A rental firm hires out small driverless carriers by the week to warehouses and packing rooms that can't justify buying one. Workers load cartons by hand. The carrier then follows a worker who wears the firm's ultra-wideband radio tag, or drives a taught route. Hired units get knocked by trolleys, overloaded at one edge and driven over bad floors. They come back scratched and must go out again the next day. Customers' own staff must be able to change the battery without tools and a worn drive wheel from outside. Anyone beside the vehicle must be able to stop it from either side, and a dead one must be pushable.

It works indoors at 5 to 40 °C, on dusty or freshly mopped floors, under ISO 3691-4 for driverless trucks. It should be middle-priced.

The maker is a sheet-metal and machining shop with a welding jig. It has no press dies, and can pay for small, simple moulds only.

| Need | Target or limit |
|---|---|
| Payload | 100 kg |
| Cartons | four of up to 600 x 250 x 350 mm, two abreast and two high |
| Load's centre | up to 80 mm off the deck's middle |
| Speed | 1.0 m/s forward |
| Fleet class | 48 V (existing chargers), 800 W of drive power |
| Width, two abreast in a van | 620 mm at most |
| Circle swept in a turn on the spot | 1,100 mm at most |
| Deck height, to see over the stack | 230 mm at most |
| Empty mass, for the van's lift | 75 kg at most |
| Floors | ramps of 1:12, sills of 5 mm |
| Running time per charge | 4 h |
| Volume | 300 a year |

## Design

**What the floor asks of the wheels**

I budget 60 kg for the vehicle, but adding up the main groups gives nearer 67, so I calculate with 167 kg laden. On a 1:12 ramp the slope takes 167 × 9.81 × 0.083 = 136 N and rolling about 33 N. That is 169 N, or 7.4 N m at each of two wheels of 88 mm radius. Torque is easy. Grip is the hard part, because a vehicle that must turn on the spot needs casters, and every caster takes weight off the driven wheels.

Two driven wheels at mid-length, with casters fore and aft, give the smallest turning circle. If all six wheels were fixed to the frame, a small dip would leave a driven wheel hanging. If springs alone pressed the driven wheels down, they would need about (136 + 167 × 0.5)/0.5 = 440 N to brake at 0.5 m/s² down the laden ramp. That is two thirds of the empty vehicle's 657 N, and would leave it dancing on its casters.

So I link each driven wheel to the caster ahead of it by a rocker, and stand the body on the rocker's pivot. With the caster trailing, the pivot lies 72 mm behind the caster's contact and 220 mm ahead of the axle. The wheel so takes 72/292, a quarter, of the pivot's load, and its grip grows with the payload. A spring on the rocker's tail adds a fixed share: 4.28 N/mm × 19 mm = 81 N, which the levers turn into 81 × 370/292 = 103 N at the tyre. Laden, both wheels carry 0.25 × 800 + 2 × 103 + about 100 N of their own weight, roughly 510 N. At a friction of 0.5 that grips with 255 N. A load 100 mm too far back costs 44 N of wheel load and still leaves 233 N against the 169.

The rocker swings 3 degrees each way, 11.5 mm at the tyre. The foot of a 1:12 ramp uses 2.9 of them, so there is no reserve for anything steeper, nor for wear: 0.5 mm off the tyre takes the last 0.1 degree. The bump stops must allow more swing.

**Fitting the drives across the width**

Each 400 W servo motor with brake and encoder is 143 mm long. An in-line reducer of 20:1 adds about 100, so each side needs 243 mm. Even at the full 620 mm width, only about 212 mm would lie between the middle and the rocker. I turn the motors lengthwise and use right-angle gearboxes with hollow outputs. This leaves a 220 mm wide electronics box between the motors, with 7.5 mm to spare on each side, at the gearboxes' caps.

The motor's 1.27 N m × 20 × 0.88 gives 22 N m at the wheel, three times what the ramp takes. 3,000 rpm gives 1.38 m/s.

The wheel's load must stay out of the gearbox. As a load case I take 700 N on one tyre: the pivot's 470 N with the load forward, the compressed spring's 148 and the unit's 80 as it crosses a sill. The axle runs in two 6204 bearings at 20 mm centres, and the tyre's middle lies 22 mm outside the outer one. That bearing sees 700 × 42/20 = 1,470 N. Scrubbing sideways with 350 N at the tread adds 350 × 88/20 = 1,540, and the sum is under half of its static rating of about 6.5 kN. The axle, of 42CrMo4, sees (700 × 22 + 350 × 88) / 785 mm³ = 59 MPa in bending. Its 14 mm stub floats lengthwise in the gearbox on a key. At the drive's 60 N m limit the keys are the most strained points: 60,000/7 over 2 × 20 mm is 214 MPa here, and the hub's key sees about the same.

**Stacking up to a low deck**

The height over the battery adds up as caster 94, plate 6, tray 2, battery 73, gap 2, frame tube 25, deck 5 and mat 1, in all 208 mm. Casters with 100 mm wheels are about 34 taller, and would put the deck at 242, over the limit. I stay with 75 mm wheels, which climb sills less well; that miss stays open.

The deck is 5 mm aluminium and weighs 5.7 kg. Steel of 3 mm would weigh 10 and use up half of my margin in mass.

**A frame that doesn't care about dents**

A folded body that carries the load would be lighter on parts, but a trolley's knock would then shift the wheels. I weld a frame of 25 x 25 x 2 tube on a 3 mm floor plate, and hang a separate 1.5 mm steel shell round it, with 3 mm of play for welding scatter. Eight screws in oversize holes hold the shell to the floor.

The long top rails see about 15 MPa under 100 kg (0.74 N/mm over a 457 mm span). The pivots sit outboard on a flat cross tube, 50 x 15 x 2 in S355. With the load forward, and the springs' help left out, each takes (1,460 × 328 + 981 × 100)/548/2 = 526 N. Taken at the tyre, 138 mm beyond the rail, that is 73 N m, or 61 MPa.

**What 300 a year allows**

Sheet parts are laser-cut, then folded or rolled, so openings cost little extra and no press dies are needed. The skirt comes in two halves that meet over the wheels, where the arch leaves only 19 mm to weld. Frame tubes are sawn. Axles, hubs, rims and bearing housings are turned, and each housing's seats are cut in one chucking so that they line up.

Injection moulds pay only for small parts in ABS: the radio domes, which can't be metal, the sonar bezels and the light carriers. The hatch's pull and finger cup are needed once per vehicle, so I have them sintered in PA12. The tyre is moulded straight onto its rim. The bumper is an extruded EPDM profile, sawn to length.

**Stopping**

Ultrasonic sensors watch the way ahead, a safety edge 436 mm wide guards the middle of each end, and a stop button sits in a recess on each side. All reach a safety relay, which reads a second encoder output from each motor. It closes the spring brakes and drops two contactors.

Down a laden ramp I count on 0.5 m/s². From 1.0 m/s, after 0.15 s of delay, the vehicle stands in 0.15 + 1/(2 × 0.5) = 1.15 m, inside a protective field of 1.6 m. With a dead drive it takes 1.44 m. Both need a friction of 0.5, so the stop must be measured on mopped floors, and speed or field set to suit. Backwards it has only the bumper, with 22 mm of overtravel. At 0.1 m/s, after 75 ms of delay, it stands in 7.5 + 10 = 17.5 mm, so reverse is limited to that. A small reserve pack releases the brakes while a button in the rear is held, for pushing a dead vehicle.

**Leads, assembly and service**

The motor leads rise in arches that follow the rockers, and enter the electronics box through slot grommets. The shell's leads are clipped to the shell and end in four plugs on the box.

The frame is welded and coated first. Then come the drive units, built on the bench, the wheels, casters, electronics and battery. The finished shell is lowered over them, and the deck goes on last.

With that side raised, a worn wheel comes off through the arch after eight screws. The battery slides out through a magnet-held side hatch once its plug is drawn, one thumb screw is loosened and the bar that holds it is lifted out. For deeper work the deck comes off, the plugs are drawn, the eight screws are undone from below and the shell lifts away.

**Check against the brief**

- Payload of 100 kg: met in top rails, pivot beam and bearings by the sums above (15 MPa in S235, 61 in S355). The bottom rails, notched to 10 of their 25 mm over the pivot beam, still have to be worked out. The casters are rated at 100 kg each and carry about 45 at most while standing on a level floor.
- Cartons: met. The mat is 795 x 545 mm, for a stack of 600 x 500.
- Load's centre: to be tested. I designed for 100 mm off the middle and 350 mm above the deck, and estimate that the rear casters then keep about 118 N in the hardest stop.
- Speed: met forward, while the 1.6 m field is free.
- 48 V and 800 W: met, with two motors of 400 W. Whether the firm's chargers suit a pack of 58.4 V when full has to be asked.
- Width: met, 563 mm over the breaker's toggle and the stop button. The safety edges still to be added at the sides must stay within 620.
- Swept circle: met, 986 mm over the bumper's ends.
- Deck height: met, 208 mm.
- Mass: 60 to 67 kg by estimate, without the added safety edges, to be weighed.
- Ramp: climbing is met on paper with new tyres and a friction of at least 169/466 = 0.36. Wet grip is to be tested.
- Sills: missed from standstill with a full load, where the front casters need about 350 N for 5 mm, more than the tyres grip. The control must therefore back off from a sill that stops it and take it at 0.5 m/s: 167 kg then carry 21 J, and lifting the roughly 600 N on these casters by 5 mm takes 3. Rolling over them is to be tested.
- Running time: 720 Wh × 0.8 / 110 W (an estimated mean) = 5.2 h, to be tested.
- Tool-free battery change: met. Wheel change from outside: met once that side is raised, for which the model has no jacking point yet.
- Stop from either side: met in layout. The recessed buttons stand only 1 mm proud of the skin, less than their stroke, so the recess must become shallower. Pressing them with a flat palm is to be tested.
- Pushing a dead vehicle: the brakes release, but the push needed through two 20:1 gearboxes is to be tested.
- Following a tag or a taught route, by ranging modules, camera and encoders: to be tested.
- Dust and mop water: to be tested, as the electronics box has open grilles.
- 5 to 40 °C: not shown. The heat in that box must be worked out.
- ISO 3691-4: missed while the sides and corners are bare. The rest is to be assessed, above all the ultrasonic field.
- Middle price and 300 a year: not costed, nor are the shop's hours worked out.

The weak spots are slow reversing, sides and outer corners without a safety edge, turns on the spot held to 0.2 rad/s by the safety edges' short overtravel, a nose that sinks by up to 10 mm with more than about 48 kg on the front edge, and the ramp that uses nearly all of the suspension's swing. The control must notice a load on the front edge and refuse to drive, but has no sensor for it yet.

The bare sides and corners can crush a leg against a rack, so guarding them is missed. Before release, safety edges must cover them as well, clear of the wheel arches and the open hatch. The width leaves them (620 - 550)/2 = 35 mm a side, 7 less than the bumpers stand out, so their overtravel shrinks to about 15 mm. The limit for turns on the spot must therefore come down from 0.25 to 0.2 rad/s. The edges' corners, about 500 mm from the middle, then move at 0.1 m/s and brake at 1 m/s², twice the wheels' 0.5. After 75 ms of delay they stand in 7.5 + 5 = 12.5 mm, which has to be tested. Still to be worked out are how rubber and ribbon switch follow the body's corners of 60 mm radius, and how the edge passes below the open hatch, which comes down to 69.5 mm while the bumpers reach up to 73. The model still lacks these added safety edges.

design.py (build123d, millimetres) builds the pieces and their assembly, and ends with product, the parts list, where each made piece names the folder of its shop programs. Its other words: bodies: what moves as one, the first standing still; joins: how the copies of a body hold; joints: a tree, each at 0 in the pose drawn; stops: copies that meet at the end of a range; couples: gears, screws, belts and cables; rolls: how it runs on the floor; springs: their two ends; cables: drawn only; order: each copy with the way it comes from, and how far; show: about six seconds of the product at work; along: threaded on before the wire is fixed; carries: the load of its use; yearly: how many are made in a year; spec: the ratings, loads, sizes and flows of such a product; drives: what moves each axis; tools: tool points with their payload. Part 1 of 4:

FILE: design.py
"""Box-carrying automated guided vehicle: differential drive, four casters; a sprung rocker links each drive wheel to the caster ahead of it. The front is toward -x."""
import math

from build123d import *


SIDES = (-1, 1)  # left, right
CORNERS = [(sx, sy) for sx in SIDES for sy in SIDES]
CLEAR = {3: 3.4, 4: 4.5, 5: 5.5, 6: 6.6, 8: 9}  # clearance holes
CLINCH_HOLE, CLINCH_D, CLINCH_H = 5.4, 7.9, 2  # self-clinching nut M4
TAPPING_PILOT, BOSS_D, DRAFT, ROOT_R = 2.3, 5.8, 1, 0.6  # screw bosses of the mouldings
LEAD_IN = 0.5


def grid(x, y):
    return [(sx * x, sy * y) for sx, sy in CORNERS]


def polar(radius, count, start=0):
    return [(radius * math.cos(a), radius * math.sin(a)) for a in (math.radians(start + 360 * k / count) for k in range(count))]


def shifted(points, x, y):
    return [(x + px, y + py) for px, py in points]


# Body
LENGTH, WIDTH, CORNER_R = 800, 550, 60
SKIRT_Z, SKIRT_TOP, SKIN = 27, 207, 1.5
END, SIDE = LENGTH / 2, WIDTH / 2
CORNER_X, CORNER_Y = END - CORNER_R, SIDE - CORNER_R
FIT_GAP = 0.8  # round the mat, and round the fittings in their windows
SHELL_GAP = 3  # round deck and floor plate, for the welded skirt's scatter; the mat covers it
INSET = SKIN + SHELL_GAP
DECK_T, MAT_T, DECK_SCREW_INSET, CSK_M4 = 5, 1, 15, 9
DECK_Z, DECK_TOP = SKIRT_TOP - DECK_T, SKIRT_TOP + MAT_T
END_SCREW_Y, SIDE_SCREW_X = 105, 174
CORNER_SCREW = (CORNER_R - DECK_SCREW_INSET) * math.cos(math.radians(45))
DECK_SCREWS = grid(END - DECK_SCREW_INSET, END_SCREW_Y) + grid(CORNER_X + CORNER_SCREW, CORNER_Y + CORNER_SCREW) + grid(SIDE_SCREW_X, SIDE - DECK_SCREW_INSET)
LEDGE_W, LEDGE_T = 23, 4  # the deck lies on ledges inside the skirt, stitch welded from below
LEDGE_Z = DECK_Z - LEDGE_T
TAB_W, TAB_XS, TAB_Y, TAB_HOLE = 22, (-150, 119), 60, 6.5  # tabs that screw the skirt to the floor plate, through oversize holes
END_TABS = grid(END - DECK_SCREW_INSET, TAB_Y)
TAB_SCREWS = [(x, s * (SIDE - DECK_SCREW_INSET)) for x in TAB_XS for s in SIDES] + END_TABS

# Wheels
WHEEL_D, TRACK, ARCH_R = 176, 500, 100
WHEEL_W, GUARD_IN, GUARD_LIFT = 48, 218, 4  # the guard's crown lies above the arch, 4 clear of the tyre at the bump stop
GUARD_SLOT_W, GUARD_SLOT_TOP = 68, 135  # in the guard's back wall, for the bearing housing
AXLE_Z, WHEEL_IN = WHEEL_D / 2, (TRACK - WHEEL_W) / 2
GUARD_Z = AXLE_Z + GUARD_LIFT
RIM_D, RIM_LIP_D, DISH_D, DISH = 128, 120, 106, 15
DISC_T, RIM_BACK_D = 6, 116
DISC_Z = WHEEL_W - DISH - DISC_T
HUB_D, HUB_H = 40, 15
WHEEL_PCD, WHEEL_SCREWS, WHEEL_PHASE, CSK_M6 = 80, 8, 18, 13.5
WHEEL_HOLES = polar(WHEEL_PCD / 2, WHEEL_SCREWS, WHEEL_PHASE)
SHOULDER_R, NOTCHES = 5, 60
NOTCH_W, NOTCH_DEEP, NOTCH_L = 2, 2, 15

# Fittings in the front
SENSOR_Z, CAMERA_D, CAMERA_H = 179, 18, 8
CAMERA_THREAD, CAMERA_L = 16, 18
DOME_Y, DOME_D, DOME_TIP_D = 52, 50, 46
DOME_H, DOME_CROWN, DOME_EDGE_R = 15, 1.5, 3.2
DOME_WALL, DOME_SCREW, RANGING_Z = 2.5, 15.5, 10.5  # each dome holds a radio module
DOME_LEAD, LEAD_HOLE, SMALL_LEAD = -9, 8, 6  # holes for the leads
SONAR_Y, SONAR_W, SONAR_H, SONAR_R = 143.5, 63, 32, 6
EYE_PITCH, EYE_D, EYE_PROUD = 24, 16, 3
SONAR_STUD, SONAR_SCREW, SONAR_FLANGE = 37, 24.5, 2.5
SONAR_BACK, PCB_T = 10, 1.6
LIGHT_Z, LIGHT_H, LIGHT_X, LIGHT_Y = 137, 18, 333, 170  # all four corners
LENS_T, LENS_GAP = SKIN, 0.4
CARRIER_LAP, CARRIER_DEEP, CARRIER_WALL, CARRIER_DRAFT = 5, 12, 2, 3  # the trough behind each lens
LED_W, LED_T, LIGHT_LEAD_Y = 10, 2, 179
BUMPER_Z, BUMPER_W, BUMPER_H = 56, 436, 34
BUMPER_OUT, BUMPER_STRAIGHT = 42, 14
BUMPER_WALL, BUMPER_CAP_T, BUMPER_SCREWS = 3, 3, (-180, -60, 60, 180)
BUMPER_L = BUMPER_W - 2 * BUMPER_CAP_T
RAIL_W, RAIL_T, RAIL_MOUTH = 30, 8.5, 19  # C-rail inside the bumper; its lips hold the rubber's T-foot by 3.5 each
RAIL_BASE, RAIL_WALL, RAIL_PLAY = 3.5, 1.8, 0.2
RIBBON_W, RIBBON_T, RIBBON_L = 14, 4, 415  # ribbon switch, in the foot, where the rail backs it
RIBBON_LEAD_Y = 207  # its leads leave its right end, and pass through foot, rail and skirt here
WEB_T, RIB_T = 1.5, 2.5  # the webs behind and ahead of the ribbon, and the rib by which the nose presses it
RIBBON_X = RAIL_BASE + RAIL_PLAY + WEB_T
CHAMBER_X = RIBBON_X + RIBBON_T + RAIL_PLAY + WEB_T  # ahead of it lie 28 of hollow; the rib, folded double, leaves 22 of overtravel
BAR_L, BAR_H, BAR_T = 390, 32, 4  # tapped bar inside the skirt, behind each bumper

# Fittings in the left side
STOP_X, STOP_Z, MUSHROOM_D = -273, 163, 40
STOP_WINDOW, STOP_WINDOW_R = 56, 6
CUP_IN, CUP_DEEP, CUP_RELIEF, BUTTON_L = 58, 27, 2, 36
PANEL_THREAD, PANEL_HOLE = 22, 22.3  # IEC 60947-5-1 mounting hole
BUTTON_X, BUTTON_Z, BUTTON_PITCH = -204, 150, 32
BUTTON_D, BUTTON_PROUD = 25, 2
BUTTON_ZS = [BUTTON_Z + k * BUTTON_PITCH for k in (1, 0, -1)]
BREAKER_X, BREAKER_Z, BREAKER_SCREWS = -147, 150, grid(17, 13)
BREAKER_W, BREAKER_NOSE, BREAKER_H = 18, 45, 82  # one module to DIN 43880
BREAKER_SPACER, BREAKER_BACK = 60, 66
TERMINAL_DEEP, TERMINAL_H, TERMINAL_L = 46, 8, 12  # angled pin terminals in its top and bottom faces
DIN_W, DIN_H, DIN_T = 35, 7.5, 1  # EN 60715 rail
HATCH_X, HATCH_Z = 217, 141
HATCH_W, HATCH_H, HATCH_R, HATCH_GAP = 210, 100, 10, 1
PULL_W, PULL_H, PULL_T = 100, 20, 7
PULL_WALL, PULL_GROOVE, PULL_SCREW = 2, 72, 43  # finger groove from below, and a screw at each end of it
FINGER_ROOM, FINGER_MOUTH, FINGER_RAMP, FINGER_FLANGE = 15, 16, 9, 3  # a cup behind the hatch makes room for fingertips behind the pull
FINGER_TOP, FINGER_FOOT = PULL_H / 2 - PULL_WALL, -PULL_H / 2 - FINGER_MOUTH
HINGE_IN, HINGE_DOWN, HINGE_PIN = 5, 15, 4  # hidden hinge, inside the skirt and below the opening
LUG_T, LUG_H, LUG_FOOT, LUG_GAP, RIB_DEEP = 3, 98, 25, 1.5, 8
NECK_R, NECK_W, HATCH_OPEN = 23, 9, 90  # swan necks carry the hatch out over the skirt's edge, to lie below the battery's way
HINGE_Y, HINGE_Z = -(SIDE - SKIN - HINGE_IN), HATCH_Z - HATCH_H / 2 - HINGE_DOWN
PIN_GRIP = 2 * LUG_T + LUG_GAP + 0.5
MAGNET_D, MAGNET_T, MAGNET_Z = 6, 3, 184  # magnet catch of 6 N, which is 10 N at the pull
CATCH_W, CATCH_H = 30, 21
CHARGE_Y, RELEASE_Y = 120, -120  # charging socket and brake release button in the rear face
DATA_Z, ANTENNA_Y, SERVICE_Y = 176, 0, 80  # WLAN antenna and Ethernet service socket above them, inside the rear bumper's reach
ANTENNA_D, ANTENNA_H, FITTING_D, FITTING_L = 46, 15, 28, 20

# Frame
FLOOR_Z, FLOOR_T, PLATE_T, WHEEL_CUT_R = 32, 3, 6, 12
FLOOR_TOP = FLOOR_Z + FLOOR_T
BOSS_CUT_W, BOSS_CUT_Y = 56, 180  # a bay in each wheel cut-out, which the rocker's boss dips into
TUBE, TUBE_WALL, TUBE_R, VENT_D = 25, 2, 3, 4
BOTTOM_RAIL_Y, TOP_RAIL_Y = 100, 150
POST_X, MIDDLE_X, STUB_X = 345, 112.5, 290
FRONT_CASTER_X, REAR_CASTER_X, CASTER_Y = -320, 300, 190
CASTERS = [(x, s * CASTER_Y) for x in (FRONT_CASTER_X, REAR_CASTER_X) for s in SIDES]
CASTER_H, CASTER_D = 94, 75
CASTER_W, CASTER_TRAIL, CASTER_OPENING = 30, 28, 144
CASTER_HOLES, CASTER_PLATE, CASTER_PLATE_T = grid(30, 25), (77, 67), 3
RAIL_TOP, TOP_Z, BEAM_TOP = FLOOR_TOP + TUBE, DECK_Z - TUBE, CASTER_H + PLATE_T
RAIL_L, BOTTOM_RAIL_L, BOTTOM_RAIL_X = 2 * POST_X - TUBE, POST_X + STUB_X, (STUB_X - POST_X + TUBE) / 2
CROSS_L, MIDDLE_CROSS_L, OUTRIGGER_L = 2 * CASTER_Y + TUBE, 2 * TOP_RAIL_Y - TUBE, 100
FRONT_POST_L, CORNER_POST_L, MIDDLE_POST_L, STUB_L = TOP_Z - FLOOR_TOP, TOP_Z - BEAM_TOP, TOP_Z - RAIL_TOP, CASTER_H - RAIL_TOP
BEAM_IN, BEAM_OUT, BEAM_L, BEAM_WINDOW = 40, 65, 460, (56, 150)
PIVOT_BEAM_W, PIVOT_BEAM_H, PIVOT_BEAM_L, NOTCH_PLAY = 50, 15, 516, 0.6  # flat tube; it passes under both bottom rails
SEAT_PAD_Z, RELIEF_D = FLOOR_TOP + PIVOT_BEAM_H, 8

# Drive unit
# The body stands on both pivots, close behind the front casters, and on the rear casters. Each rocker passes a quarter of its pivot's load
# to the drive wheel, and a spring on its tail adds a fixed share: the two wheels carry 365 N empty and 510 N laden.
# Load zone: the centre of 100 kg lies within 100 of the deck's middle and 350 above it; the rear casters then keep 118 N in the hardest stop.
# At standstill they stay down with 100 kg as far forward as the front casters, or 48 kg on the front edge; more sinks the nose against the springs, by 10 at most.
# The foot of a 1:12 ramp takes 2.9 degrees of the swing.
PIVOT_X, PIVOT_D, SWING = -220, 20, 3
ARM_Y, ARM_T, ARM_EYE_R, ARM_TAIL, ARM_WAIST_X = 184, 10, 18, 56, -130
ARM_END_R, ARM_KNEE_R, ARM_BACK_R, ARM_THROAT_R = 6, 22, 200, 30
ARM_OUT, ARM_MIDDLE = ARM_Y + ARM_T, ARM_Y + ARM_T / 2
CASTER_PAD_L, CASTER_PAD_W = 80, 70
SEAT_W, SEAT_L, SEAT_H, SEAT_PLAY = 46, 54, 38, 0.2
PIVOT_Z = SEAT_PAD_Z + PLATE_T + SEAT_H / 2
DOWEL_D, SEAT_DOWEL_D, DOWEL_DEEP = 5, 5.05, 7
SEAT_SCREW = (17, 18)
SEAT_DOWELS = [(s * SEAT_SCREW[0], 0) for s in SIDES]
BUSH_D, BUSH_L, BUSH_FLANGE, BUSH_FLANGE_T = 23, 16.5, 30, 1.5
JOURNAL_L = SEAT_L + 2 * (BUSH_FLANGE_T + SEAT_PLAY)
PIN_COLLAR, PIN_SPIGOT, PIN_PLAY = 3, 6, 0.04
PIN_TAP, PIN_DRILL, PIN_WASHER = 16, 21, (9, 28, 3)  # M8 end screw and its washer, DIN 440
PIN_END = PIN_COLLAR + JOURNAL_L
SEAT_Y = ARM_OUT + PIN_COLLAR + JOURNAL_L / 2
BUFFER_X, BUFFER_D, BUFFER_BORE, BUFFER_T = 78, 30, 20, 5  # a rubber ring on each face of the stop tab
STOP_TAB_W, STOP_TAB_END, STOP_TAB_HOLE, STOP_TAB_LAP = 40, 19, 20, 8
TRAVEL = round(2 * (BUFFER_X + BUFFER_D / 2 - PIVOT_X) * math.tan(math.radians(SWING))) / 2  # each way, at the buffers
STOP_TAB_Z = FLOOR_TOP + TRAVEL + BUFFER_T
SPRING_D, SPRING_WIRE, SPRING_COILS = 38, 3, 4.5  # 4.3 N/mm
SPRING_FREE, SPRING_L = 61, 42  # 81 N at mid-travel, 14 N and 148 N at the stops
SPRING_Z = STOP_TAB_Z + PLATE_T
SLEEVE_D, SLEEVE_BORE, SLEEVE_GUIDE_D, SLEEVE_HEAD_D, SLEEVE_HEAD_T = 14, 8.5, 29, 39, 4
SLEEVE_L = PLATE_T + 2 * (BUFFER_T + TRAVEL)  # to the shoulder that the upper ring meets
SLEEVE_SEAT = SPRING_Z + SPRING_L - FLOOR_TOP  # to the spring's seat under the head
NUT_M8, GUIDE_L = 6.8, 90
BEARING_BORE, BEARING_D, BEARING_W = 20, 47, 14  # 6204-2RS C3: both rings are pressed, which takes up the extra clearance
BEARING_RING, SPACER_L = 28.6, 6
BEARING_SEAT = BEARING_D - 0.02  # N7
CIRCLIP_D, CIRCLIP_T, CIRCLIP_GROOVE, CIRCLIP_PLAY = 49.5, 1.75, 1.85, 0.1  # DIN 472, 47
SEAL_BORE, SEAL_D, SEAL_W = 32, 42, 7
INNER_SPACER_D, OUTER_SPACER_BORE = 26, 41
FLANGE_D, FLANGE_T, ACCESS_D, CENTRE_HOLE = 96, 8, 10, 4
HUB_Y = WHEEL_IN + DISC_Z  # the hub's face that the rim lies on
SEAL_LAND, HUB_BORE, HUB_NOSE_D = 10, 22, 28
HUB_KEY_W, HUB_KEY_L, HUB_KEY_DEEP = 6, 16, 3.5
HUB_L = FLANGE_T + SEAL_LAND
BEARING_Y = HUB_Y - HUB_L  # outer face of the outer bearing
BEARING_SPAN = 2 * BEARING_W + SPACER_L
LOCK_NUT_D, LOCK_NUT_T, AXLE_THREAD_L, AXLE_RELIEF = 32, 9.5, 12, (18.4, 2)  # GUK 20 x 1, with a nylon insert
SHAFT_D, AXLE_STUB_L, KEY_W = 14, 39, 5
KEY_L, KEY_DEEP, KEY_FROM_END = 25, 3, 5  # DIN 6885
AXLE_L = HUB_Y - BEARING_Y + BEARING_SPAN + AXLE_THREAD_L + AXLE_STUB_L
PILOT_PLAY = 0.04
AXLE_PILOT, AXLE_SEAT, AXLE_JOURNAL, AXLE_STUB = HUB_D - PILOT_PLAY, HUB_BORE - 0.03, BEARING_BORE + 0.01, SHAFT_D - 0.02  # f7, f7, k6, h7
KEYS = [((LEAD_IN - HUB_L) / 2, HUB_BORE / 2 - HUB_KEY_DEEP, HUB_KEY_L, HUB_KEY_W),
        (KEY_FROM_END + KEY_L / 2 - AXLE_L, SHAFT_D / 2 - KEY_DEEP, KEY_L, KEY_W)]  # hub, gearbox: middle, floor, length, width
HUB_KEYWAY = HUB_BORE / 2 + HUB_KEY_W - HUB_KEY_DEEP + 0.3
HOUSING_D, HOUSING_FLANGE_D, HOUSING_SPIGOT_D = 58, 82, 56
HOUSING_L, HOUSING_SPIGOT = BEARING_Y + SEAL_W + 1 - ARM_OUT, ARM_T - LEAD_IN
CIRCLIP_Z = BEARING_Y - BEARING_SPAN - CIRCLIP_PLAY - CIRCLIP_GROOVE - ARM_OUT
MOTOR_W, MOTOR_PILOT, PILOT_H = 60, 50, 3  # 60 mm servo flange
MOTOR_PCD, MOTOR_SHAFT_L = 70, 30
MOTOR_HOLES = polar(MOTOR_PCD / 2, 4, 45)
GEAR_W, GEAR_INPUT_L, GEAR_RATIO = 65, 92, 20
GEAR_BORE, GEAR_CAP_T = 25.1, 4
MOTOR_Y = ARM_Y - GEAR_W / 2
COLLAR_D, COLLAR_SCREW = 36, (-12, 3, 10)  # the gearbox's clamp collar, and its screw in the motor's coordinates
MOTOR_FLANGE_T, STATOR_L, BRAKE_L = 7, 70, 33
ENCODER_L, SOCKET_H, ENCODER_SOCKETS = 40, 12, (10, 29)  # one socket for the drive, one for the safety relay
MOTOR_SOCKETS = (35, STATOR_L + BRAKE_L / 2, *(STATOR_L + BRAKE_L + z for z in ENCODER_SOCKETS))  # power, brake and the encoder's two: from the flange

# Battery
BATTERY_W, BATTERY_L, BATTERY_H, BATTERY_Y = 160, 404, 73, -226
TRAY_T, TRAY_R, TRAY_IN, TRAY_H = 2, 2, 162, 46
TRAY_MOUTH, TRAY_STOP_H = -270, 70  # it reaches the hatch; the end stop bars the handle of a pack put in the wrong way round
BATTERY_Z = BEAM_TOP + TRAY_T
PAD_T, PAD_SQUEEZE, PAD_H = 6, 2, 24
TRAY_END = BATTERY_Y + BATTERY_L + PAD_T - PAD_SQUEEZE
CLAMP_Y, CLAMP_Z, CLAMP_T, CLAMP_H = -241, 120, 6, 22  # the battery bar's outer face and middle line
TENON_L, TENON_H, SLOT_NOSE, SLOT_PLAY = 7, 10, 5, 1  # its ends drop into a hooked slot in each wall
THUMB_L, THRUST_D, THRUST_L, THRUST_T = 16, 12, 5, 2  # the thumb screw, and the cap on its tip that keeps it in the bar
TRAY_HOLE_D = 8  # over the tips of the caster screws
TRAY_HOLES = [(x - HATCH_X, y - TRAY_MOUTH) for c in CASTERS[2:] for x, y in shifted(CASTER_HOLES, *c) if x < REAR_CASTER_X and y < TRAY_END]
BATTERY_SOCKET_X, BATTERY_SOCKET_Z = HATCH_X - 55, 158

# Electronics
SHELF_X, SHELF_L, SHELF_W, SHELF_H = -115, 390, 220, 135
SHELF_T, SHELF_SPACER, SHELF_SEAM, SHELF_RELIEF = 2, 30, 0.3, 5
SHELF_Z = FLOOR_TOP + SHELF_SPACER
SHELF_TOP = SHELF_Z + SHELF_T
SHELF_SCREWS = shifted(grid(185, 75), SHELF_X, 0)
BOARD_AT, BOARD_W, BOARD_L, BOARD_R = (-246, -35), 90, 130, 3
BOARD_HOLES, STANDOFF_D, STANDOFF_L = grid(40, 60), 4.2, 10
BOARD_Z = SHELF_Z + STANDOFF_L
SOCKETS = {"front": (-37, -22), "computer": (0, 58), "rear": (37, -44), "drive": (37, 6), "supply": (37, 24), "safety": (37, -14)}  # on the control board
FOOT_T = 3  # mounting feet of the bought units
COMPUTER_AT, COMPUTER_SIZE, COMPUTER_HOLES = (-246, 70), (70, 60, 28), [(-40, 0), (40, 0)]
COMPUTER_PLUGS = {"camera": (-24, -15), "board": (-8, -15), "antenna": (8, -15), "service": (24, -15)}
DRIVE_AT, DRIVE_SIZE, DRIVE_HOLES, PLUG_H = (-150, 0), (90, 140, 35), grid(35, 78), 12
DRIVE_PLUGS = {"power": (22, 55), "brake": (-4, 55), "encoder": (-30, 55), "chopper": (34, -30), "plus": (34, -14), "minus": (34, 2),
               "inhibit": (34, 18), "enable": (34, 34), "bus": (-30, -29), "release": (-30, 29)}
CONTACTORS_AT, CONTACTOR_D, CONTACTOR_H = [(41, -72), (-3, -72)], 38, 48
CONTACTOR_HOLES, CONTACTOR_STUD, COIL_PLUG = [(0, -25), (0, 25)], 7, -12
FUSE_AT, FUSE_SIZE, FUSE_HOLES = (22, -22), (72, 32, 22), [(-41, 0), (41, 0)]
FUSE_STUDS = {"battery": -28, "drive": -10, "converter": 10, "charge": 28}
RELAY_AT, RELAY_SIZE, DIN_L, DIN_HOLES = (-19, 52), (45, 99, 80), 74, [(-32, 0), (32, 0)]
CONVERTER_AT, CONVERTER_SIZE, CONVERTER_HOLES = (41, 52), (42, 76, 24), [(0, -43), (0, 43)]
RESERVE_AT, RESERVE_SIZE, RESERVE_HOLES = (-80, 52), (42, 76, 48), [(0, -43), (0, 43)]
RESISTOR_AT, RESISTOR_SIZE, RESISTOR_HOLES = (-84, -60), (28, 66, 26), [(0, -38), (0, 38)]
PRECHARGE_AT, PRECHARGE_SIZE, PRECHARGE_HOLES = (-45, -64), (16, 28, 15), [(0, -19), (0, 19)]
POST_H, POST_IN = 6, 6  # terminals on the resistors and the reserve pack, and how far in from their ends
CHOPPER_PITCH = 7.62  # of the two poles of the drive's chopper plug
FOOT_SCREWS = [p for at, holes in [(COMPUTER_AT, COMPUTER_HOLES), (DRIVE_AT, DRIVE_HOLES), *((c, CONTACTOR_HOLES) for c in CONTACTORS_AT),
                                   (FUSE_AT, FUSE_HOLES), (CONVERTER_AT, CONVERTER_HOLES), (RESERVE_AT, RESERVE_HOLES),
                                   (RESISTOR_AT, RESISTOR_HOLES), (PRECHARGE_AT, PRECHARGE_HOLES)] for p in shifted(holes, *at)]
SHELF_NUTS = FOOT_SCREWS + shifted(DIN_HOLES, *RELAY_AT)
MOTOR_SLOT_X, MOTOR_SLOT_Z, MOTOR_SLOT_L, MOTOR_SLOT_H = -175, 162, 120, 22  # for the motors' leads, in both side walls
VENT_Y, VENT_Z, VENT_SLOT, VENT_PITCH, VENTS = 55, 160, (3, 50), 7, 8  # in the front wall, away from the wheels: for air and the beeper
HARNESS_Z, LANE, POWER_X, REAR_X = 148, 4, -54, 60  # the shell's leads lie one above the other, and end in four plugs on the box's walls
SOCKET_W, SOCKET_L, SOCKET_IN, SOCKET_SCREWS = 20, 40, 12, [(0, -28), (0, 28)]
PLUG_OUT, PLUG_WALL = 21, 2
CLIP_W, CLIP_H, CLIP_L, CLIP_T = 32, 10, 12, 1.5
FRONT_CLIP_Y, REAR_CLIP_Y, SIDE_CLIP_XS, GUARD_CLIP_Z, BRACKET_T = 90, 50, (185, 280), 163, 5
DATA_CLIP_X, DATA_CLIP_Z, RIBBON_CLIP_Y, RIBBON_CLIP_Z = 232, 180, 198, 90
BATTERY_CLIP_X, GUARD_RUN = 45, 90  # two clips hold the battery's leads straight until they are past the wheel guard's edges

# Load
CARTON_L, CARTON_W, CARTON_H, CARTON_WALL = 590, 240, 350, 4
CARTON_AT, TAPE_W, TAPE_DOWN, TAPE_T = (-4, 24), 48, 70, 0.2

UP = (Align.CENTER, Align.CENTER, Align.MIN)
DOWN = (Align.CENTER, Align.CENTER, Align.MAX)
COLLAR = Plane(COLLAR_SCREW, (1, 0, 0), (0, 1, 0))


def level(z):
    return Plane.XY.offset(z)


def front(y, z, depth=0):
    """On the front panel: z points out of the skin, y up."""
    return Plane((-END + depth, y, z), (0, -1, 0), (-1, 0, 0))


def rear(y, z, depth=0):
    return Plane((END - depth, y, z), (0, 1, 0), (1, 0, 0))


def side(s, x, z, depth=0):
    return Plane((x, s * (SIDE - depth), z), (-s, 0, 0), (0, s, 0))


def plan(inset):
    """The body's outline, so far inside the skin."""
    with BuildSketch() as sketch:
        RectangleRounded(LENGTH - 2 * inset, WIDTH - 2 * inset, CORNER_R - inset)
    return sketch.sketch


def band(outer, inner):
    with BuildSketch() as sketch:
        add(plan(outer))
        add(plan(inner), mode=Mode.SUBTRACT)
    return sketch.sketch


def folded(plane, points, thickness, radius):
    """The section of a sheet whose middle follows the points, bent at this inside radius."""
    with BuildSketch(plane) as sketch:
        with BuildLine():
            FilletPolyline(*points, radius=radius + thickness / 2)
        trace(line_width=thickness)
    return sketch.sketch


def half_section(points):
    """Half the section of a turned piece, as (diameter, z)."""
    with BuildSketch(Plane.XZ) as sketch:
        with BuildLine():
            Polyline(*[(d / 2, z) for d, z in points], close=True)
        make_face()
    return sketch.sketch


def arch(plane, radius, centre=AXLE_Z):
    """An arch about a centre at this height, open to the skirt's lower edge."""
    with BuildSketch(plane) as sketch:
        with BuildLine():
            Polyline((-radius, 0), (-radius, SKIRT_Z - centre), (radius, SKIRT_Z - centre), (radius, 0))
            ThreePointArc((radius, 0), (0, radius), (-radius, 0))
        make_face()
    return sketch.sketch


# Frame

def make_floor_plate():
    with BuildPart() as part:
        with BuildSketch():
            add(plan(INSET))
            with Locations(*[(0, s * SIDE) for s in SIDES]):
                RectangleRounded(2 * (ARCH_R + INSET), 2 * (SIDE - GUARD_IN + WHEEL_CUT_R), WHEEL_CUT_R, mode=Mode.SUBTRACT)
                RectangleRounded(BOSS_CUT_W, 2 * (SIDE - BOSS_CUT_Y), WHEEL_CUT_R, mode=Mode.SUBTRACT)
            with Locations(*CASTERS):
                Circle(CASTER_OPENING / 2, mode=Mode.SUBTRACT)
            with Locations(*TAB_SCREWS):
                Circle(TAB_HOLE / 2, mode=Mode.SUBTRACT)
            with Locations(*SHELF_SCREWS):
                Circle(CLEAR[4] / 2 + 0.25, mode=Mode.SUBTRACT)
            with Locations(*[(BUFFER_X, s * ARM_MIDDLE) for s in SIDES]):
                Circle(CLEAR[8] / 2, mode=Mode.SUBTRACT)
        extrude(amount=FLOOR_T)
    return part.part


def frame_tube(length):
    """Square tube along z, with a vent for welding in its +x wall."""
    with BuildPart() as part:
        with BuildSketch():
            RectangleRounded(TUBE, TUBE, TUBE_R)
            RectangleRounded(TUBE - 2 * TUBE_WALL, TUBE - 2 * TUBE_WALL, TUBE_R - TUBE_WALL, mode=Mode.SUBTRACT)
        extrude(amount=length / 2, both=True)
        with BuildSketch(Plane.YZ):
            Circle(VENT_D / 2)
        extrude(amount=TUBE, mode=Mode.SUBTRACT)
    return part.part


def make_long_rail():
    return frame_tube(RAIL_L)


def make_bottom_rail():
    """Notched in its -x wall to sit over the pivot beam."""
    with BuildPart() as part:
        add(frame_tube(BOTTOM_RAIL_L))
        with Locations((-TUBE / 2, 0, BOTTOM_RAIL_X - PIVOT_X)):
            Box(2 * PIVOT_BEAM_H, TUBE, PIVOT_BEAM_W + NOTCH_PLAY, mode=Mode.SUBTRACT)
    return part.part


def make_cross_member():
    return frame_tube(CROSS_L)


def make_middle_member():
    return frame_tube(MIDDLE_CROSS_L)


def make_outrigger():
    """It stiffens the floor beside the suspension's guide bolt."""
    return frame_tube(OUTRIGGER_L)


def make_front_post():
    return frame_tube(FRONT_POST_L)


def make_corner_post():
    return frame_tube(CORNER_POST_L)


def make_middle_post():
    return frame_tube(MIDDLE_POST_L)


def make_stub_post():
    return frame_tube(STUB_L)


def make_caster_beam():
    """Its origin lies between the two rear casters."""
    with BuildPart() as part:
        with BuildSketch():
            with Locations(((BEAM_OUT - BEAM_IN) / 2, 0)):
                RectangleRounded(BEAM_IN + BEAM_OUT, BEAM_L, 10)
                RectangleRounded(*BEAM_WINDOW, 15, mode=Mode.SUBTRACT)
            with Locations(*[p for s in SIDES for p in shifted(CASTER_HOLES, 0, s * CASTER_Y)]):
                Circle(6 / 2, mode=Mode.SUBTRACT)  # M6
        extrude(amount=PLATE_T)
    return part.part


def pivot_beam_reliefs():
    """Under the seats' screws and dowels, as (y, z) on the beam's +x wall."""
    return [p for s in SIDES for p in shifted(grid(*SEAT_SCREW) + SEAT_DOWELS, 0, s * SEAT_Y)]


def make_pivot_beam():
    """Flat tube along z, its +x wall on top. It carries both pivots across the frame."""
    with BuildPart() as part:
        with BuildSketch():
            RectangleRounded(PIVOT_BEAM_H, PIVOT_BEAM_W, TUBE_R)
            RectangleRounded(PIVOT_BEAM_H - 2 * TUBE_WALL, PIVOT_BEAM_W - 2 * TUBE_WALL, TUBE_R - TUBE_WALL, mode=Mode.SUBTRACT)
        extrude(amount=PIVOT_BEAM_L / 2, both=True)
        with BuildSketch(Plane.YZ):
            with Locations(*pivot_beam_reliefs()):
                Circle(RELIEF_D / 2)
        extrude(amount=PIVOT_BEAM_H, mode=Mode.SUBTRACT)
    return part.part


def make_seat_pad():
    with BuildPart() as part:
        with BuildSketch():
            RectangleRounded(SEAT_W, SEAT_L, 3)
            with Locations(*grid(*SEAT_SCREW)):
                Circle(6 / 2, mode=Mode.SUBTRACT)  # M6
            with Locations(*SEAT_DOWELS):
                Circle(DOWEL_D / 2, mode=Mode.SUBTRACT)
        extrude(amount=PLATE_T)
    return part.part


def bar_slot():
    """The hooked slot for the battery bar; x runs inward from the tray's mouth, y up from the tray's underside."""
    near, floor = CLAMP_Y - TRAY_MOUTH, CLAMP_Z - BEAM_TOP - TENON_H / 2
    far, roof = near + CLAMP_T + SLOT_PLAY, floor + SLOT_NOSE + TENON_H + SLOT_PLAY
    with BuildSketch() as sketch:
        with BuildLine():
            Polyline((0, floor + SLOT_NOSE - 2), (near - 3, floor + SLOT_NOSE), (near, floor + SLOT_NOSE), (near, floor), (far, floor), (far, roof), (0, roof + 3), close=True)
        make_face()
    return sketch.sketch


def make_battery_tray():
    """A channel along y from its mouth at y = 0, with an end stop."""
    wall, bend, length = (TRAY_IN + TRAY_T) / 2, TRAY_R + TRAY_T, TRAY_END - TRAY_MOUTH - TRAY_R
    with BuildPart() as part:
        channel = folded(Plane.XZ, [(-wall, TRAY_H), (-wall, TRAY_T / 2), (wall, TRAY_T / 2), (wall, TRAY_H)], TRAY_T, TRAY_R)
        extrude(channel, amount=length, dir=(0, 1, 0))
        back = length + TRAY_R + TRAY_T / 2
        end_stop = folded(Plane.YZ, [(length - bend, TRAY_T / 2), (back, TRAY_T / 2), (back, TRAY_STOP_H)], TRAY_T, TRAY_R)
        extrude(end_stop, amount=TRAY_IN / 2 - 2 * bend, both=True)
        extrude(Plane.YZ * bar_slot(), amount=TRAY_IN, both=True, mode=Mode.SUBTRACT)
        with Locations(*TRAY_HOLES):
            Hole(TRAY_HOLE_D / 2)
    return part.part


def make_battery_bar():
    """Its shoulders lie between the tray's walls, its tenons in their slots."""
    with BuildPart() as part:
        with BuildSketch():
            RectangleRounded(TRAY_IN - SLOT_PLAY, CLAMP_H, 2)
            RectangleRounded(TRAY_IN + 2 * TENON_L, TENON_H, 2)
            Circle(6 / 2, mode=Mode.SUBTRACT)  # M6
        extrude(amount=-CLAMP_T)
    return part.part


def make_battery_pad():
    with BuildPart() as part:
        with BuildSketch():
            RectangleRounded(BATTERY_W - 20, PAD_H, 3)
        extrude(amount=PAD_T)
    return part.part


# Shell

def skirt_half(sx):
    """One half of the skirt, with its wheel arches and light slots; the halves meet over the wheels."""
    with BuildPart() as part:
        extrude(level(SKIRT_Z) * band(0, SKIN), amount=SKIRT_TOP - SKIRT_Z)
        split(bisect_by=Plane.YZ, keep=Keep.TOP if sx > 0 else Keep.BOTTOM)
        extrude(arch(Plane.XZ.shift_origin((0, 0, AXLE_Z)), ARCH_R), amount=WIDTH, both=True, mode=Mode.SUBTRACT)
        with Locations(*[(sx * END, s * SIDE, LIGHT_Z) for s in SIDES]):
            Box(2 * (END - LIGHT_X), 2 * (SIDE - LIGHT_Y), LIGHT_H, mode=Mode.SUBTRACT)
    return part.part


def bumper_holes(screw):
    """For the rail's screws, about the bumper's middle."""
    with BuildSketch() as sketch:
        with Locations(*[(y, 0) for y in BUMPER_SCREWS]):
            Circle(screw / 2)
    return sketch.sketch


def front_openings():
    """As seen from the front, with y the height above the floor."""
    with BuildSketch() as sketch:
        with Locations((0, SENSOR_Z)):
            Circle(CAMERA_THREAD / 2 + 0.15)
            with GridLocations(2 * DOME_Y, 0, 2, 1):
                with GridLocations(2 * DOME_SCREW, 0, 2, 1):
                    Circle(CLEAR[3] / 2)
                with Locations((0, DOME_LEAD)):
                    Circle(LEAD_HOLE / 2)
            with GridLocations(2 * SONAR_Y, 0, 2, 1):
                RectangleRounded(SONAR_W + FIT_GAP, SONAR_H + FIT_GAP, SONAR_R + FIT_GAP / 2)
                with GridLocations(2 * SONAR_STUD, 0, 2, 1):
                    Circle(3 / 2)  # M3 clinch studs
        with Locations((0, BUMPER_Z)):
            add(bumper_holes(CLEAR[5]))
        with Locations((-RIBBON_LEAD_Y, BUMPER_Z)):
            Circle(LEAD_HOLE / 2)
    return sketch.sketch


def rear_openings():
    """As seen from behind, with y the height above the floor."""
    with BuildSketch() as sketch:
        with Locations((CHARGE_Y, LIGHT_Z), (RELEASE_Y, LIGHT_Z), (ANTENNA_Y, DATA_Z), (SERVICE_Y, DATA_Z)):
            Circle(PANEL_HOLE / 2)
        with Locations((0, BUMPER_Z)):
            add(bumper_holes(CLEAR[5]))
        with Locations((RIBBON_LEAD_Y, BUMPER_Z)):
            Circle(LEAD_HOLE / 2)
    return sketch.sketch


def stop_window():
    with BuildSketch() as sketch:
        RectangleRounded(STOP_WINDOW, STOP_WINDOW, STOP_WINDOW_R)
    return sketch.sketch


def panel_hole():
    with BuildSketch() as sketch:
        Circle(PANEL_HOLE / 2)
    return sketch.sketch


def breaker_openings():
    with BuildSketch() as sketch:
        Rectangle(BREAKER_W + FIT_GAP, BREAKER_NOSE + FIT_GAP)
        with Locations(*BREAKER_SCREWS):
            Circle(CLEAR[3] / 2)
    return sketch.sketch


def make_front_skirt():
    with BuildPart() as part:
        add(skirt_half(-1))
        with BuildSketch(front(0, 0)):
            add(front_openings())
        with BuildSketch(*[side(s, STOP_X, STOP_Z) for s in SIDES]):
            add(stop_window())
        with BuildSketch(*[side(-1, BUTTON_X, z) for z in BUTTON_ZS]):
            add(panel_hole())
        with BuildSketch(side(-1, BREAKER_X, BREAKER_Z)):
            add(breaker_openings())
        extrude(amount=-SKIN, mode=Mode.SUBTRACT)
    return part.part


def make_rear_skirt():
    with BuildPart() as part:
        add(skirt_half(1))
        with BuildSketch(side(-1, HATCH_X, HATCH_Z)):
            RectangleRounded(HATCH_W, HATCH_H, HATCH_R)
        with BuildSketch(rear(0, 0)):
            add(rear_openings())
        extrude(amount=-SKIN, mode=Mode.SUBTRACT)
    return part.part


def make_end_ledge():
    with BuildPart() as part:
        with BuildSketch():
            add(band(SKIN, SKIN + LEDGE_W))
            with Locations((CORNER_X, 0)):
                Rectangle(LENGTH, LENGTH, align=(Align.MIN, Align.CENTER), mode=Mode.INTERSECT)
            with Locations(*[(x, y) for x, y in DECK_SCREWS if x > CORNER_X]):
                Circle(4 / 2, mode=Mode.SUBTRACT)  # M4
        extrude(amount=LEDGE_T)
    return part.part


def make_side_ledge():
    """Its edge at y = 0 lies on the skirt."""
    with BuildPart() as part:
        with BuildSketch():
            Rectangle(2 * CORNER_X, LEDGE_W, align=(Align.CENTER, Align.MIN))
            with Locations(*[(s * SIDE_SCREW_X, DECK_SCREW_INSET - SKIN) for s in SIDES]):
                Circle(4 / 2, mode=Mode.SUBTRACT)  # M4
        extrude(amount=LEDGE_T)
    return part.part


def make_skirt_tab():
    with BuildPart() as part:
        with BuildSketch() as sketch:
            Rectangle(TAB_W, LEDGE_W, align=(Align.CENTER, Align.MIN))
            fillet(sketch.vertices().group_by(Axis.Y)[-1], 6)
            with Locations((0, DECK_SCREW_INSET - SKIN)):
                Circle(4 / 2, mode=Mode.SUBTRACT)  # M4
        extrude(amount=LEDGE_T)
    return part.part


def make_bumper_bar():
    with BuildPart() as part:
        with BuildSketch():
            RectangleRounded(BAR_L, BAR_H, 2)
            add(bumper_holes(4), mode=Mode.SUBTRACT)  # M4
        extrude(amount=-BAR_T)
    return part.part


def make_wheel_guard():
    with BuildPart() as part:
        extrude(arch(Plane.XY, ARCH_R + SKIN, GUARD_Z), amount=SIDE - SKIN - GUARD_IN, dir=(0, 0, -1))
        extrude(arch(Plane.XY, ARCH_R, GUARD_Z), amount=SIDE, both=True, mode=Mode.SUBTRACT)
    return part.part


def make_guard_wall():
    """It shuts the wheel house toward the inside; its slot drops over the bearing housing."""
    crown = GUARD_SLOT_TOP - GUARD_SLOT_W / 2
    with BuildPart() as part:
        with BuildSketch():
            add(arch(Plane.XY, ARCH_R + SKIN, GUARD_Z))
            with Locations((0, crown - GUARD_Z)):
                add(arch(Plane.XY, GUARD_SLOT_W / 2, crown), mode=Mode.SUBTRACT)
        extrude(amount=-SKIN)
    return part.part


def make_stop_cup():
    """A folded box; z = 0 is the face that the stop button stands on."""
    wall = (CUP_IN + SKIN) / 2
    with BuildPart() as part:
        for plane in (Plane.XZ, Plane.YZ):
            section = folded(plane, [(-wall, CUP_DEEP), (-wall, -SKIN / 2), (wall, -SKIN / 2), (wall, CUP_DEEP)], SKIN, SKIN)
            extrude(section, amount=CUP_IN / 2 - CUP_RELIEF, both=True)
        Hole(PANEL_HOLE / 2)
    return part.part


def make_hatch():
    with BuildPart() as part:
        with BuildSketch():
            RectangleRounded(HATCH_W - 2 * HATCH_GAP, HATCH_H - 2 * HATCH_GAP, HATCH_R - HATCH_GAP)
            with GridLocations(2 * PULL_SCREW, 0, 2, 1):
                Circle(CLEAR[3] / 2, mode=Mode.SUBTRACT)
            with Locations((0, FINGER_TOP)):
                RectangleRounded(PULL_GROOVE, FINGER_TOP - FINGER_FOOT, 2, align=(Align.CENTER, Align.MAX), mode=Mode.SUBTRACT)
        extrude(amount=-SKIN)
    return part.part


def finger_hollow(wall):
    """The cup's hollow, grown by a wall; z = 0 is the hatch's inner face."""
    floor, lean = PULL_T - PULL_WALL + SKIN - FINGER_ROOM - wall, wall / 2
    with BuildPart() as part:
        with BuildSketch(Plane.YZ) as sketch:
            Polygon((FINGER_FOOT - wall - lean, 0), (FINGER_FOOT + FINGER_RAMP - lean, floor), (FINGER_TOP + wall, floor), (FINGER_TOP + wall, 0), align=None)
            fillet(sketch.vertices().group_by(Axis.Y)[0], 3 + wall)
        extrude(amount=PULL_GROOVE / 2 + wall, both=True)
    return part.part


def make_finger_cup():
    with BuildPart() as part:
        add(finger_hollow(SKIN))
        with BuildSketch():
            SlotCenterToCenter(2 * PULL_SCREW, 12)
        extrude(amount=-FINGER_FLANGE)
        add(finger_hollow(0), mode=Mode.SUBTRACT)
        with GridLocations(2 * PULL_SCREW, 0, 2, 1):
            Hole(CLEAR[3] / 2)
    return part.part


def make_hinge_lug():
    """On the skirt. Its origin is the hinge's axis, x points inward and y up; the edge toward -x is welded on."""
    rib = RIB_DEEP - HINGE_IN
    with BuildPart() as part:
        with BuildSketch() as sketch:
            Polygon((-HINGE_IN, -LUG_FOOT), (rib, -LUG_FOOT), (NECK_W, 0), (rib, LUG_H), (-HINGE_IN, LUG_H), align=None)
            fillet(sketch.vertices().filter_by_position(Axis.X, 0, LUG_H), 5)
            Circle(HINGE_PIN / 2 + 0.15, mode=Mode.SUBTRACT)
        extrude(amount=LUG_T / 2, both=True)
    return part.part


def make_hatch_cheek():
    """On the hatch, placed like the lug: a rib, a swan neck and an arm, whose upper edge lands on the skirt when the hatch is open."""
    outer, boss = NECK_R + NECK_W, NECK_W / 2
    with BuildPart() as part:
        with BuildSketch() as sketch:
            Polygon((0, -boss), (outer, -boss), (outer, outer), (-HINGE_IN, outer), (-HINGE_IN, 0), (0, 0), align=None)
            Circle(outer, mode=Mode.INTERSECT)
            Circle(NECK_R, mode=Mode.SUBTRACT)
            Polygon((0, -boss), (NECK_R, -boss), (NECK_R, HINGE_IN), (NECK_R / 2, HINGE_IN), (0, boss), align=None)
            Circle(boss)
            with Locations((-HINGE_IN, NECK_R)):
                Rectangle(RIB_DEEP, LUG_H - NECK_R, align=(Align.MIN, Align.MIN))
            corners = sketch.vertices()
            fillet([corners.sort_by_distance(p)[0] for p in ((outer, -boss), (RIB_DEEP, outer), (RIB_DEEP, LUG_H))], 5)
            fillet(sketch.vertices().sort_by_distance((NECK_R, HINGE_IN))[0], 1.5)
            Circle(HINGE_PIN / 2 + 0.15, mode=Mode.SUBTRACT)
        extrude(amount=LUG_T / 2, both=True)
    return part.part


def make_catch_plate():
    with BuildPart() as part:
        with BuildSketch() as sketch:
            Rectangle(CATCH_W, CATCH_H, align=(Align.CENTER, Align.MAX))
            fillet(sketch.vertices().group_by(Axis.Y)[0], 5)
        extrude(amount=-LUG_T)
    return part.part


def make_hatch_pull():
    with BuildPart() as part:
        Box(PULL_W, PULL_H, PULL_T, align=UP)
        fillet(part.edges().filter_by(Axis.Z), 1.5)
        chamfer(part.edges().group_by(Axis.Z)[-1], LEAD_IN)
        with Locations((0, -PULL_WALL)):
            Box(PULL_GROOVE, PULL_H, PULL_T - PULL_WALL, align=UP, mode=Mode.SUBTRACT)  # finger groove from below
        with GridLocations(2 * PULL_SCREW, 0, 2, 1):
            Cylinder(TAPPING_PILOT / 2, PULL_T - 1.2, align=UP, mode=Mode.SUBTRACT)
    return part.part


def make_deck():
    with BuildPart() as part:
        extrude(plan(INSET), amount=DECK_T)
        with Locations(*[(x, y, DECK_T) for x, y in DECK_SCREWS]):
            CounterSinkHole(CLEAR[4] / 2, CSK_M4 / 2, counter_sink_angle=90)
    return part.part


def make_deck_mat():
    with BuildPart() as part:
        with BuildSketch():
            add(plan(SKIN + FIT_GAP))
            with Locations(*DECK_SCREWS):
                Circle(CSK_M4 / 2 + 0.5, mode=Mode.SUBTRACT)
        extrude(amount=MAT_T)
    return part.part


def corner_piece(outer, inner, lap, height):
    """A length of the corner light's band, between two depths under the skin, reaching lap past the slot's ends. Its origin is the corner's centre."""
    with BuildPart() as part:
        with BuildSketch():
            with Locations((-CORNER_X, -CORNER_Y)):
                add(band(outer, inner))
            with Locations((LIGHT_X - CORNER_X - lap, LIGHT_Y - CORNER_Y - lap)):
                Rectangle(WIDTH, WIDTH, align=Align.MIN, mode=Mode.INTERSECT)
        extrude(amount=height / 2, both=True)
    return part.part


def make_light_lens():
    return corner_piece(0, LENS_T, -LENS_GAP, LIGHT_H - 2 * LENS_GAP)


def corner_channel(top, bottom, lap, half_height, radius=0):
    """A drafted bar round the corner between two depths under the skin; half_height holds at the top."""
    foot = half_height - (bottom - top) * math.tan(math.radians(CARRIER_DRAFT))
    start, end = LIGHT_Y - CORNER_Y - lap, LIGHT_X - CORNER_X - lap
    with BuildPart() as part:
        with BuildLine():
            Line((CORNER_R, start), (CORNER_R, 0))
            CenterArc((0, 0), CORNER_R, 0, 90)
            Line((0, CORNER_R), (end, CORNER_R))
        with BuildSketch(Plane.XZ.offset(-start)) as section:
            Polygon((CORNER_R - top, -half_height), (CORNER_R - top, half_height), (CORNER_R - bottom, foot), (CORNER_R - bottom, -foot), align=None)
            if radius:
                fillet(section.vertices().group_by(Axis.X)[0], radius)
        sweep()
    return part.part


def carrier_trough():
    return corner_channel(SKIN, CARRIER_DEEP - CARRIER_WALL, -CARRIER_WALL, LIGHT_H / 2 - CARRIER_WALL, CARRIER_WALL / 2)


def make_light_carrier():
    """A moulded trough for the LED tape; its flange is bonded behind the slot and carries the lens."""
    with BuildPart() as part:
        add(corner_channel(SKIN, SKIN + CARRIER_WALL, CARRIER_LAP, LIGHT_H / 2 + CARRIER_LAP))
        add(corner_channel(SKIN + CARRIER_WALL / 2, CARRIER_DEEP, 0, LIGHT_H / 2, 1.5 * CARRIER_WALL))
        fillet(part.edges(Select.NEW), ROOT_R)
        add(carrier_trough(), mode=Mode.SUBTRACT)
        with BuildSketch(Plane((CORNER_R - CARRIER_DEEP + CARRIER_WALL, LIGHT_LEAD_Y - CORNER_Y, 0), z_dir=(1, 1, 0))):
            Circle(SMALL_LEAD / 2)  # along the mould's pull
        extrude(amount=SMALL_LEAD + 1, both=True, mode=Mode.SUBTRACT)
    return part.part


def make_led_tape():
    return corner_piece(CARRIER_DEEP - CARRIER_WALL - LED_T, CARRIER_DEEP - CARRIER_WALL, -CARRIER_WALL - 1, LED_W)


def dome_shape(wall):
    with BuildPart() as part:
        with BuildSketch(Plane.XZ) as sketch:
            tip, high = DOME_TIP_D / 2 - wall, DOME_H - wall
            with BuildLine():
                Polyline((0, high), (0, 0), (DOME_D / 2 - wall, 0), (tip, high - DOME_CROWN))
                TangentArc((0, high), (tip, high - DOME_CROWN), tangent=(1, 0))
            make_face()
            fillet(sketch.vertices().sort_by_distance((tip, high - DOME_CROWN, 0))[0], DOME_EDGE_R - wall)
        revolve(axis=Axis.Z)
    return part.part


def screw_boss(height):
    """Its mouth lies at z = 0; it widens toward its root."""
    with BuildPart() as part:
        with BuildSketch():
            Circle(BOSS_D / 2)
        extrude(amount=height, taper=-DRAFT)
        with BuildSketch():
            Circle(TAPPING_PILOT / 2 + 0.05)
        extrude(amount=height - 1, taper=DRAFT * 0.6, mode=Mode.SUBTRACT)
    return part.part

def make_dome():
    with BuildPart() as part:
        add(dome_shape(0))
        add(dome_shape(DOME_WALL), mode=Mode.SUBTRACT)
        with GridLocations(2 * DOME_SCREW, 0, 2, 1):
            add(screw_boss(DOME_H - DOME_WALL))
        with BuildSketch(level(RANGING_Z)):
            with GridLocations(14, 0, 2, 1):
                SlotOverall(24, 1.4, rotation=90)  # ribs that the ranging module is bonded on
        extrude(amount=DOME_H - DOME_CROWN - RANGING_Z)
        ceiling = part.faces().sort_by_distance((0, 0, RANGING_Z))[0]
        fillet([edge for root in ceiling.inner_wires() for edge in root.edges()], ROOT_R)
    return part.part


def make_sonar_bezel():
    with BuildPart() as part:
        with BuildSketch(level(-SKIN)):
            RectangleRounded(SONAR_W, SONAR_H, SONAR_R)
        extrude(amount=SKIN + 1)
        chamfer(part.edges().group_by(Axis.Z)[-1], LEAD_IN)
        with BuildSketch(level(-SKIN)):
            RectangleRounded(2 * SONAR_STUD + 10, SONAR_H + 3, 4)
            RectangleRounded(SONAR_W - 2 * SONAR_FLANGE, SONAR_H - 2 * SONAR_FLANGE, SONAR_R - SONAR_FLANGE, mode=Mode.SUBTRACT)
        extrude(amount=-SONAR_FLANGE)
        with Locations(*[(s * SONAR_SCREW, 0, -SONAR_BACK) for s in SIDES]):
            add(screw_boss(SONAR_BACK - 0.5))
        floor = part.faces().filter_by(Plane.XY).filter_by_position(Axis.Z, -SKIN, -SKIN).sort_by(SortBy.AREA)[-1]
        fillet(floor.edges(), ROOT_R)
        with GridLocations(EYE_PITCH, 0, 2, 1):
            Hole(EYE_D / 2 + 0.25)
        with GridLocations(2 * SONAR_STUD, 0, 2, 1):
            Hole(CLEAR[3] / 2)
    return part.part


def make_breaker_plate():
    """As wide as a DIN rail, for the breaker's foot."""
    with BuildPart() as part:
        with BuildSketch():
            RectangleRounded(2 * BREAKER_SCREWS[-1][0] + 10, DIN_W, 2)
            with Locations(*BREAKER_SCREWS):
                Circle(CLEAR[3] / 2, mode=Mode.SUBTRACT)
        extrude(amount=-DIN_T)
    return part.part


# Bumper: its sections lie in x (out of the skin) and y (up)

def bumper_outline(wall=0):
    with BuildSketch() as sketch:
        with Locations((BUMPER_STRAIGHT, 0)):
            Ellipse(BUMPER_OUT - BUMPER_STRAIGHT - wall, BUMPER_H / 2 - wall)
            Rectangle(BUMPER_OUT, BUMPER_H, align=(Align.MAX, Align.CENTER), mode=Mode.SUBTRACT)
            Rectangle(BUMPER_STRAIGHT, BUMPER_H - 2 * wall, align=(Align.MAX, Align.CENTER))
    return sketch.sketch


def rail_section(play=0):
    """The C-rail, grown by a play."""
    slot = RAIL_T - RAIL_BASE - RAIL_WALL
    with BuildSketch() as sketch:
        with Locations((RAIL_T / 2, 0)):
            Rectangle(RAIL_T + 2 * play, RAIL_W + 2 * play)
        with Locations((RAIL_BASE + slot / 2, 0)):
            Rectangle(slot - 2 * play, RAIL_W - 2 * (RAIL_WALL + play), mode=Mode.SUBTRACT)
            Rectangle(RAIL_T, RAIL_MOUTH - 2 * play, align=(Align.MIN, Align.CENTER), mode=Mode.SUBTRACT)
        fillet(sketch.vertices(), 0.5)
    return sketch.sketch


def bumper_section():
    with BuildSketch() as chambers:
        add(bumper_outline(BUMPER_WALL))
        with Locations((CHAMBER_X, 0)):
            Rectangle(BUMPER_OUT, BUMPER_H, align=(Align.MIN, Align.CENTER), mode=Mode.INTERSECT)
        Rectangle(BUMPER_OUT, RIB_T, align=(Align.MIN, Align.CENTER), mode=Mode.SUBTRACT)
        fillet(chambers.vertices().group_by(Axis.X)[0] + chambers.vertices().group_by(Axis.X)[-1], 1)
    with BuildSketch() as sketch:
        add(bumper_outline())
        add(chambers.sketch, mode=Mode.SUBTRACT)
        add(rail_section(RAIL_PLAY), mode=Mode.SUBTRACT)
        with Locations((RIBBON_X, 0)):
            RectangleRounded(RIBBON_T + RAIL_PLAY, RIBBON_W + 2 * RAIL_PLAY, 1, align=(Align.MIN, Align.CENTER), mode=Mode.SUBTRACT)
    return sketch.sketch


def make_bumper():
    """A safety edge with a closed back and a T-foot. Its rib presses the ribbon switch on the rail; then rib and walls fold up."""
    with BuildPart() as part:
        extrude(bumper_section(), amount=BUMPER_L / 2, both=True)
        with BuildSketch(Plane.YZ.offset(RAIL_BASE)):
            with Locations((0, RIBBON_LEAD_Y)):
                Circle(LEAD_HOLE / 2)  # the switch's leads
        extrude(amount=2 * WEB_T, mode=Mode.SUBTRACT)
    return part.part


def make_bumper_cap():
    with BuildPart() as part:
        extrude(bumper_outline(), amount=BUMPER_CAP_T / 2, both=True)
    return part.part


def make_bumper_rail():
    with BuildPart() as part:
        extrude(rail_section(), amount=BUMPER_L / 2, both=True)
        with Locations(*[Plane.YZ.offset(RAIL_BASE).shift_origin((RAIL_BASE, 0, z)) for z in BUMPER_SCREWS]):
            CounterSinkHole(CLEAR[4] / 2, CSK_M4 / 2, counter_sink_angle=90)  # screwed on through its mouth, before the rubber slides in
        with Locations(Plane.YZ.shift_origin((0, 0, RIBBON_LEAD_Y))):
            Hole(LEAD_HOLE / 2)  # the switch's leads
    return part.part


def make_ribbon_switch():
    """Its leads leave the end toward +z."""
    with BuildPart() as part:
        with BuildSketch():
            RectangleRounded(RIBBON_T, RIBBON_W, 1, align=(Align.MIN, Align.CENTER))
        extrude(amount=RIBBON_L)
    return part.part


# Drive unit: the turned pieces have z along the axle, pointing outboard

def rim_blank():
    c, disc = LEAD_IN, DISC_Z + DISC_T
    with BuildPart() as part:
        revolve(half_section([(HUB_D + 2 * c, DISC_Z), (RIM_BACK_D, DISC_Z), (RIM_BACK_D, c), (RIM_BACK_D + 2 * c, 0), (RIM_D, 0), (RIM_D, WHEEL_W),
                              (RIM_LIP_D, WHEEL_W), (DISH_D, disc), (HUB_D, disc), (HUB_D, DISC_Z + c)]), Axis.Z)
    return part.part


def make_rim():
    with BuildPart() as part:
        add(rim_blank())
        with Locations(*[(x, y, DISC_Z + DISC_T) for x, y in WHEEL_HOLES]):
            CounterSinkHole(CLEAR[6] / 2, CSK_M6 / 2, counter_sink_angle=90)
    return part.part


def make_tyre():
    with BuildPart() as part:
        with BuildSketch(Plane.XZ) as sketch:
            with Locations((RIM_D / 2, 0)):
                Rectangle((WHEEL_D - RIM_D) / 2, WHEEL_W, align=Align.MIN)
            fillet(sketch.vertices().group_by(Axis.X)[-1], SHOULDER_R)
        revolve(axis=Axis.Z)
        with BuildSketch(level(0), level(WHEEL_W - NOTCH_L)):
            with PolarLocations(WHEEL_D / 2, NOTCHES):
                Rectangle(2 * NOTCH_DEEP, NOTCH_W)
        extrude(amount=NOTCH_L, mode=Mode.SUBTRACT)
    return part.part


def axle_steps():
    """z of the end of the hub's seat, of the thread's relief and of the thread's end."""
    nut = -HUB_L - BEARING_SPAN
    return LEAD_IN - HUB_L, nut + AXLE_RELIEF[1] / 2, nut - AXLE_THREAD_L


def make_axle():
    """Its head is the wheel's pilot; the nut draws hub, bearings and spacer against it. The stub floats lengthwise in the gearbox."""
    c, (shoulder, relief, thread) = LEAD_IN, axle_steps()
    pilot, seat, journal, stub = AXLE_PILOT, AXLE_SEAT, AXLE_JOURNAL, AXLE_STUB
    with BuildPart() as part:
        revolve(half_section([(0, HUB_H - CENTRE_HOLE / 2), (CENTRE_HOLE, HUB_H), (pilot - 4 * c, HUB_H), (pilot, HUB_H - 2 * c), (pilot, 0),
                              (seat, 0), (seat, shoulder + c), (seat - 2 * c, shoulder), (journal, shoulder), (journal, relief),
                              (AXLE_RELIEF[0], relief), (AXLE_RELIEF[0], relief - AXLE_RELIEF[1]), (BEARING_BORE, relief - AXLE_RELIEF[1]),
                              (BEARING_BORE, thread + 2 * c), (BEARING_BORE - 4 * c, thread),  # M20 x 1
                              (stub, thread), (stub, c - AXLE_L), (stub - 2 * c, -AXLE_L), (CENTRE_HOLE, -AXLE_L), (0, CENTRE_HOLE / 2 - AXLE_L)]), Axis.Z)
        for z, floor, length, width in KEYS:
            with Locations((floor, 0, z)):
                add(parallel_key(length, width), mode=Mode.SUBTRACT)
    return part.part


def make_hub():
    """z = 0 is the face that the rim lies on; the seal runs on its neck."""
    c = LEAD_IN
    with BuildPart() as part:
        revolve(half_section([(HUB_BORE + 2 * c, 0), (FLANGE_D - 2 * c, 0), (FLANGE_D, -c), (FLANGE_D, -FLANGE_T),
                              (SEAL_BORE, -FLANGE_T), (SEAL_BORE, (SEAL_BORE - HUB_NOSE_D) / 2 - HUB_L),
                              (HUB_NOSE_D, -HUB_L), (HUB_BORE, -HUB_L), (HUB_BORE, -c)]), Axis.Z)
        with Locations(*WHEEL_HOLES):
            Hole(6 / 2)  # M6
        with Locations(*MOTOR_HOLES):
            Hole(ACCESS_D / 2)  # for the key that drives the housing's screws
        Box(HUB_KEYWAY, HUB_KEY_W, 2 * HUB_L, align=(Align.MIN, Align.CENTER, Align.CENTER), mode=Mode.SUBTRACT)
    return part.part
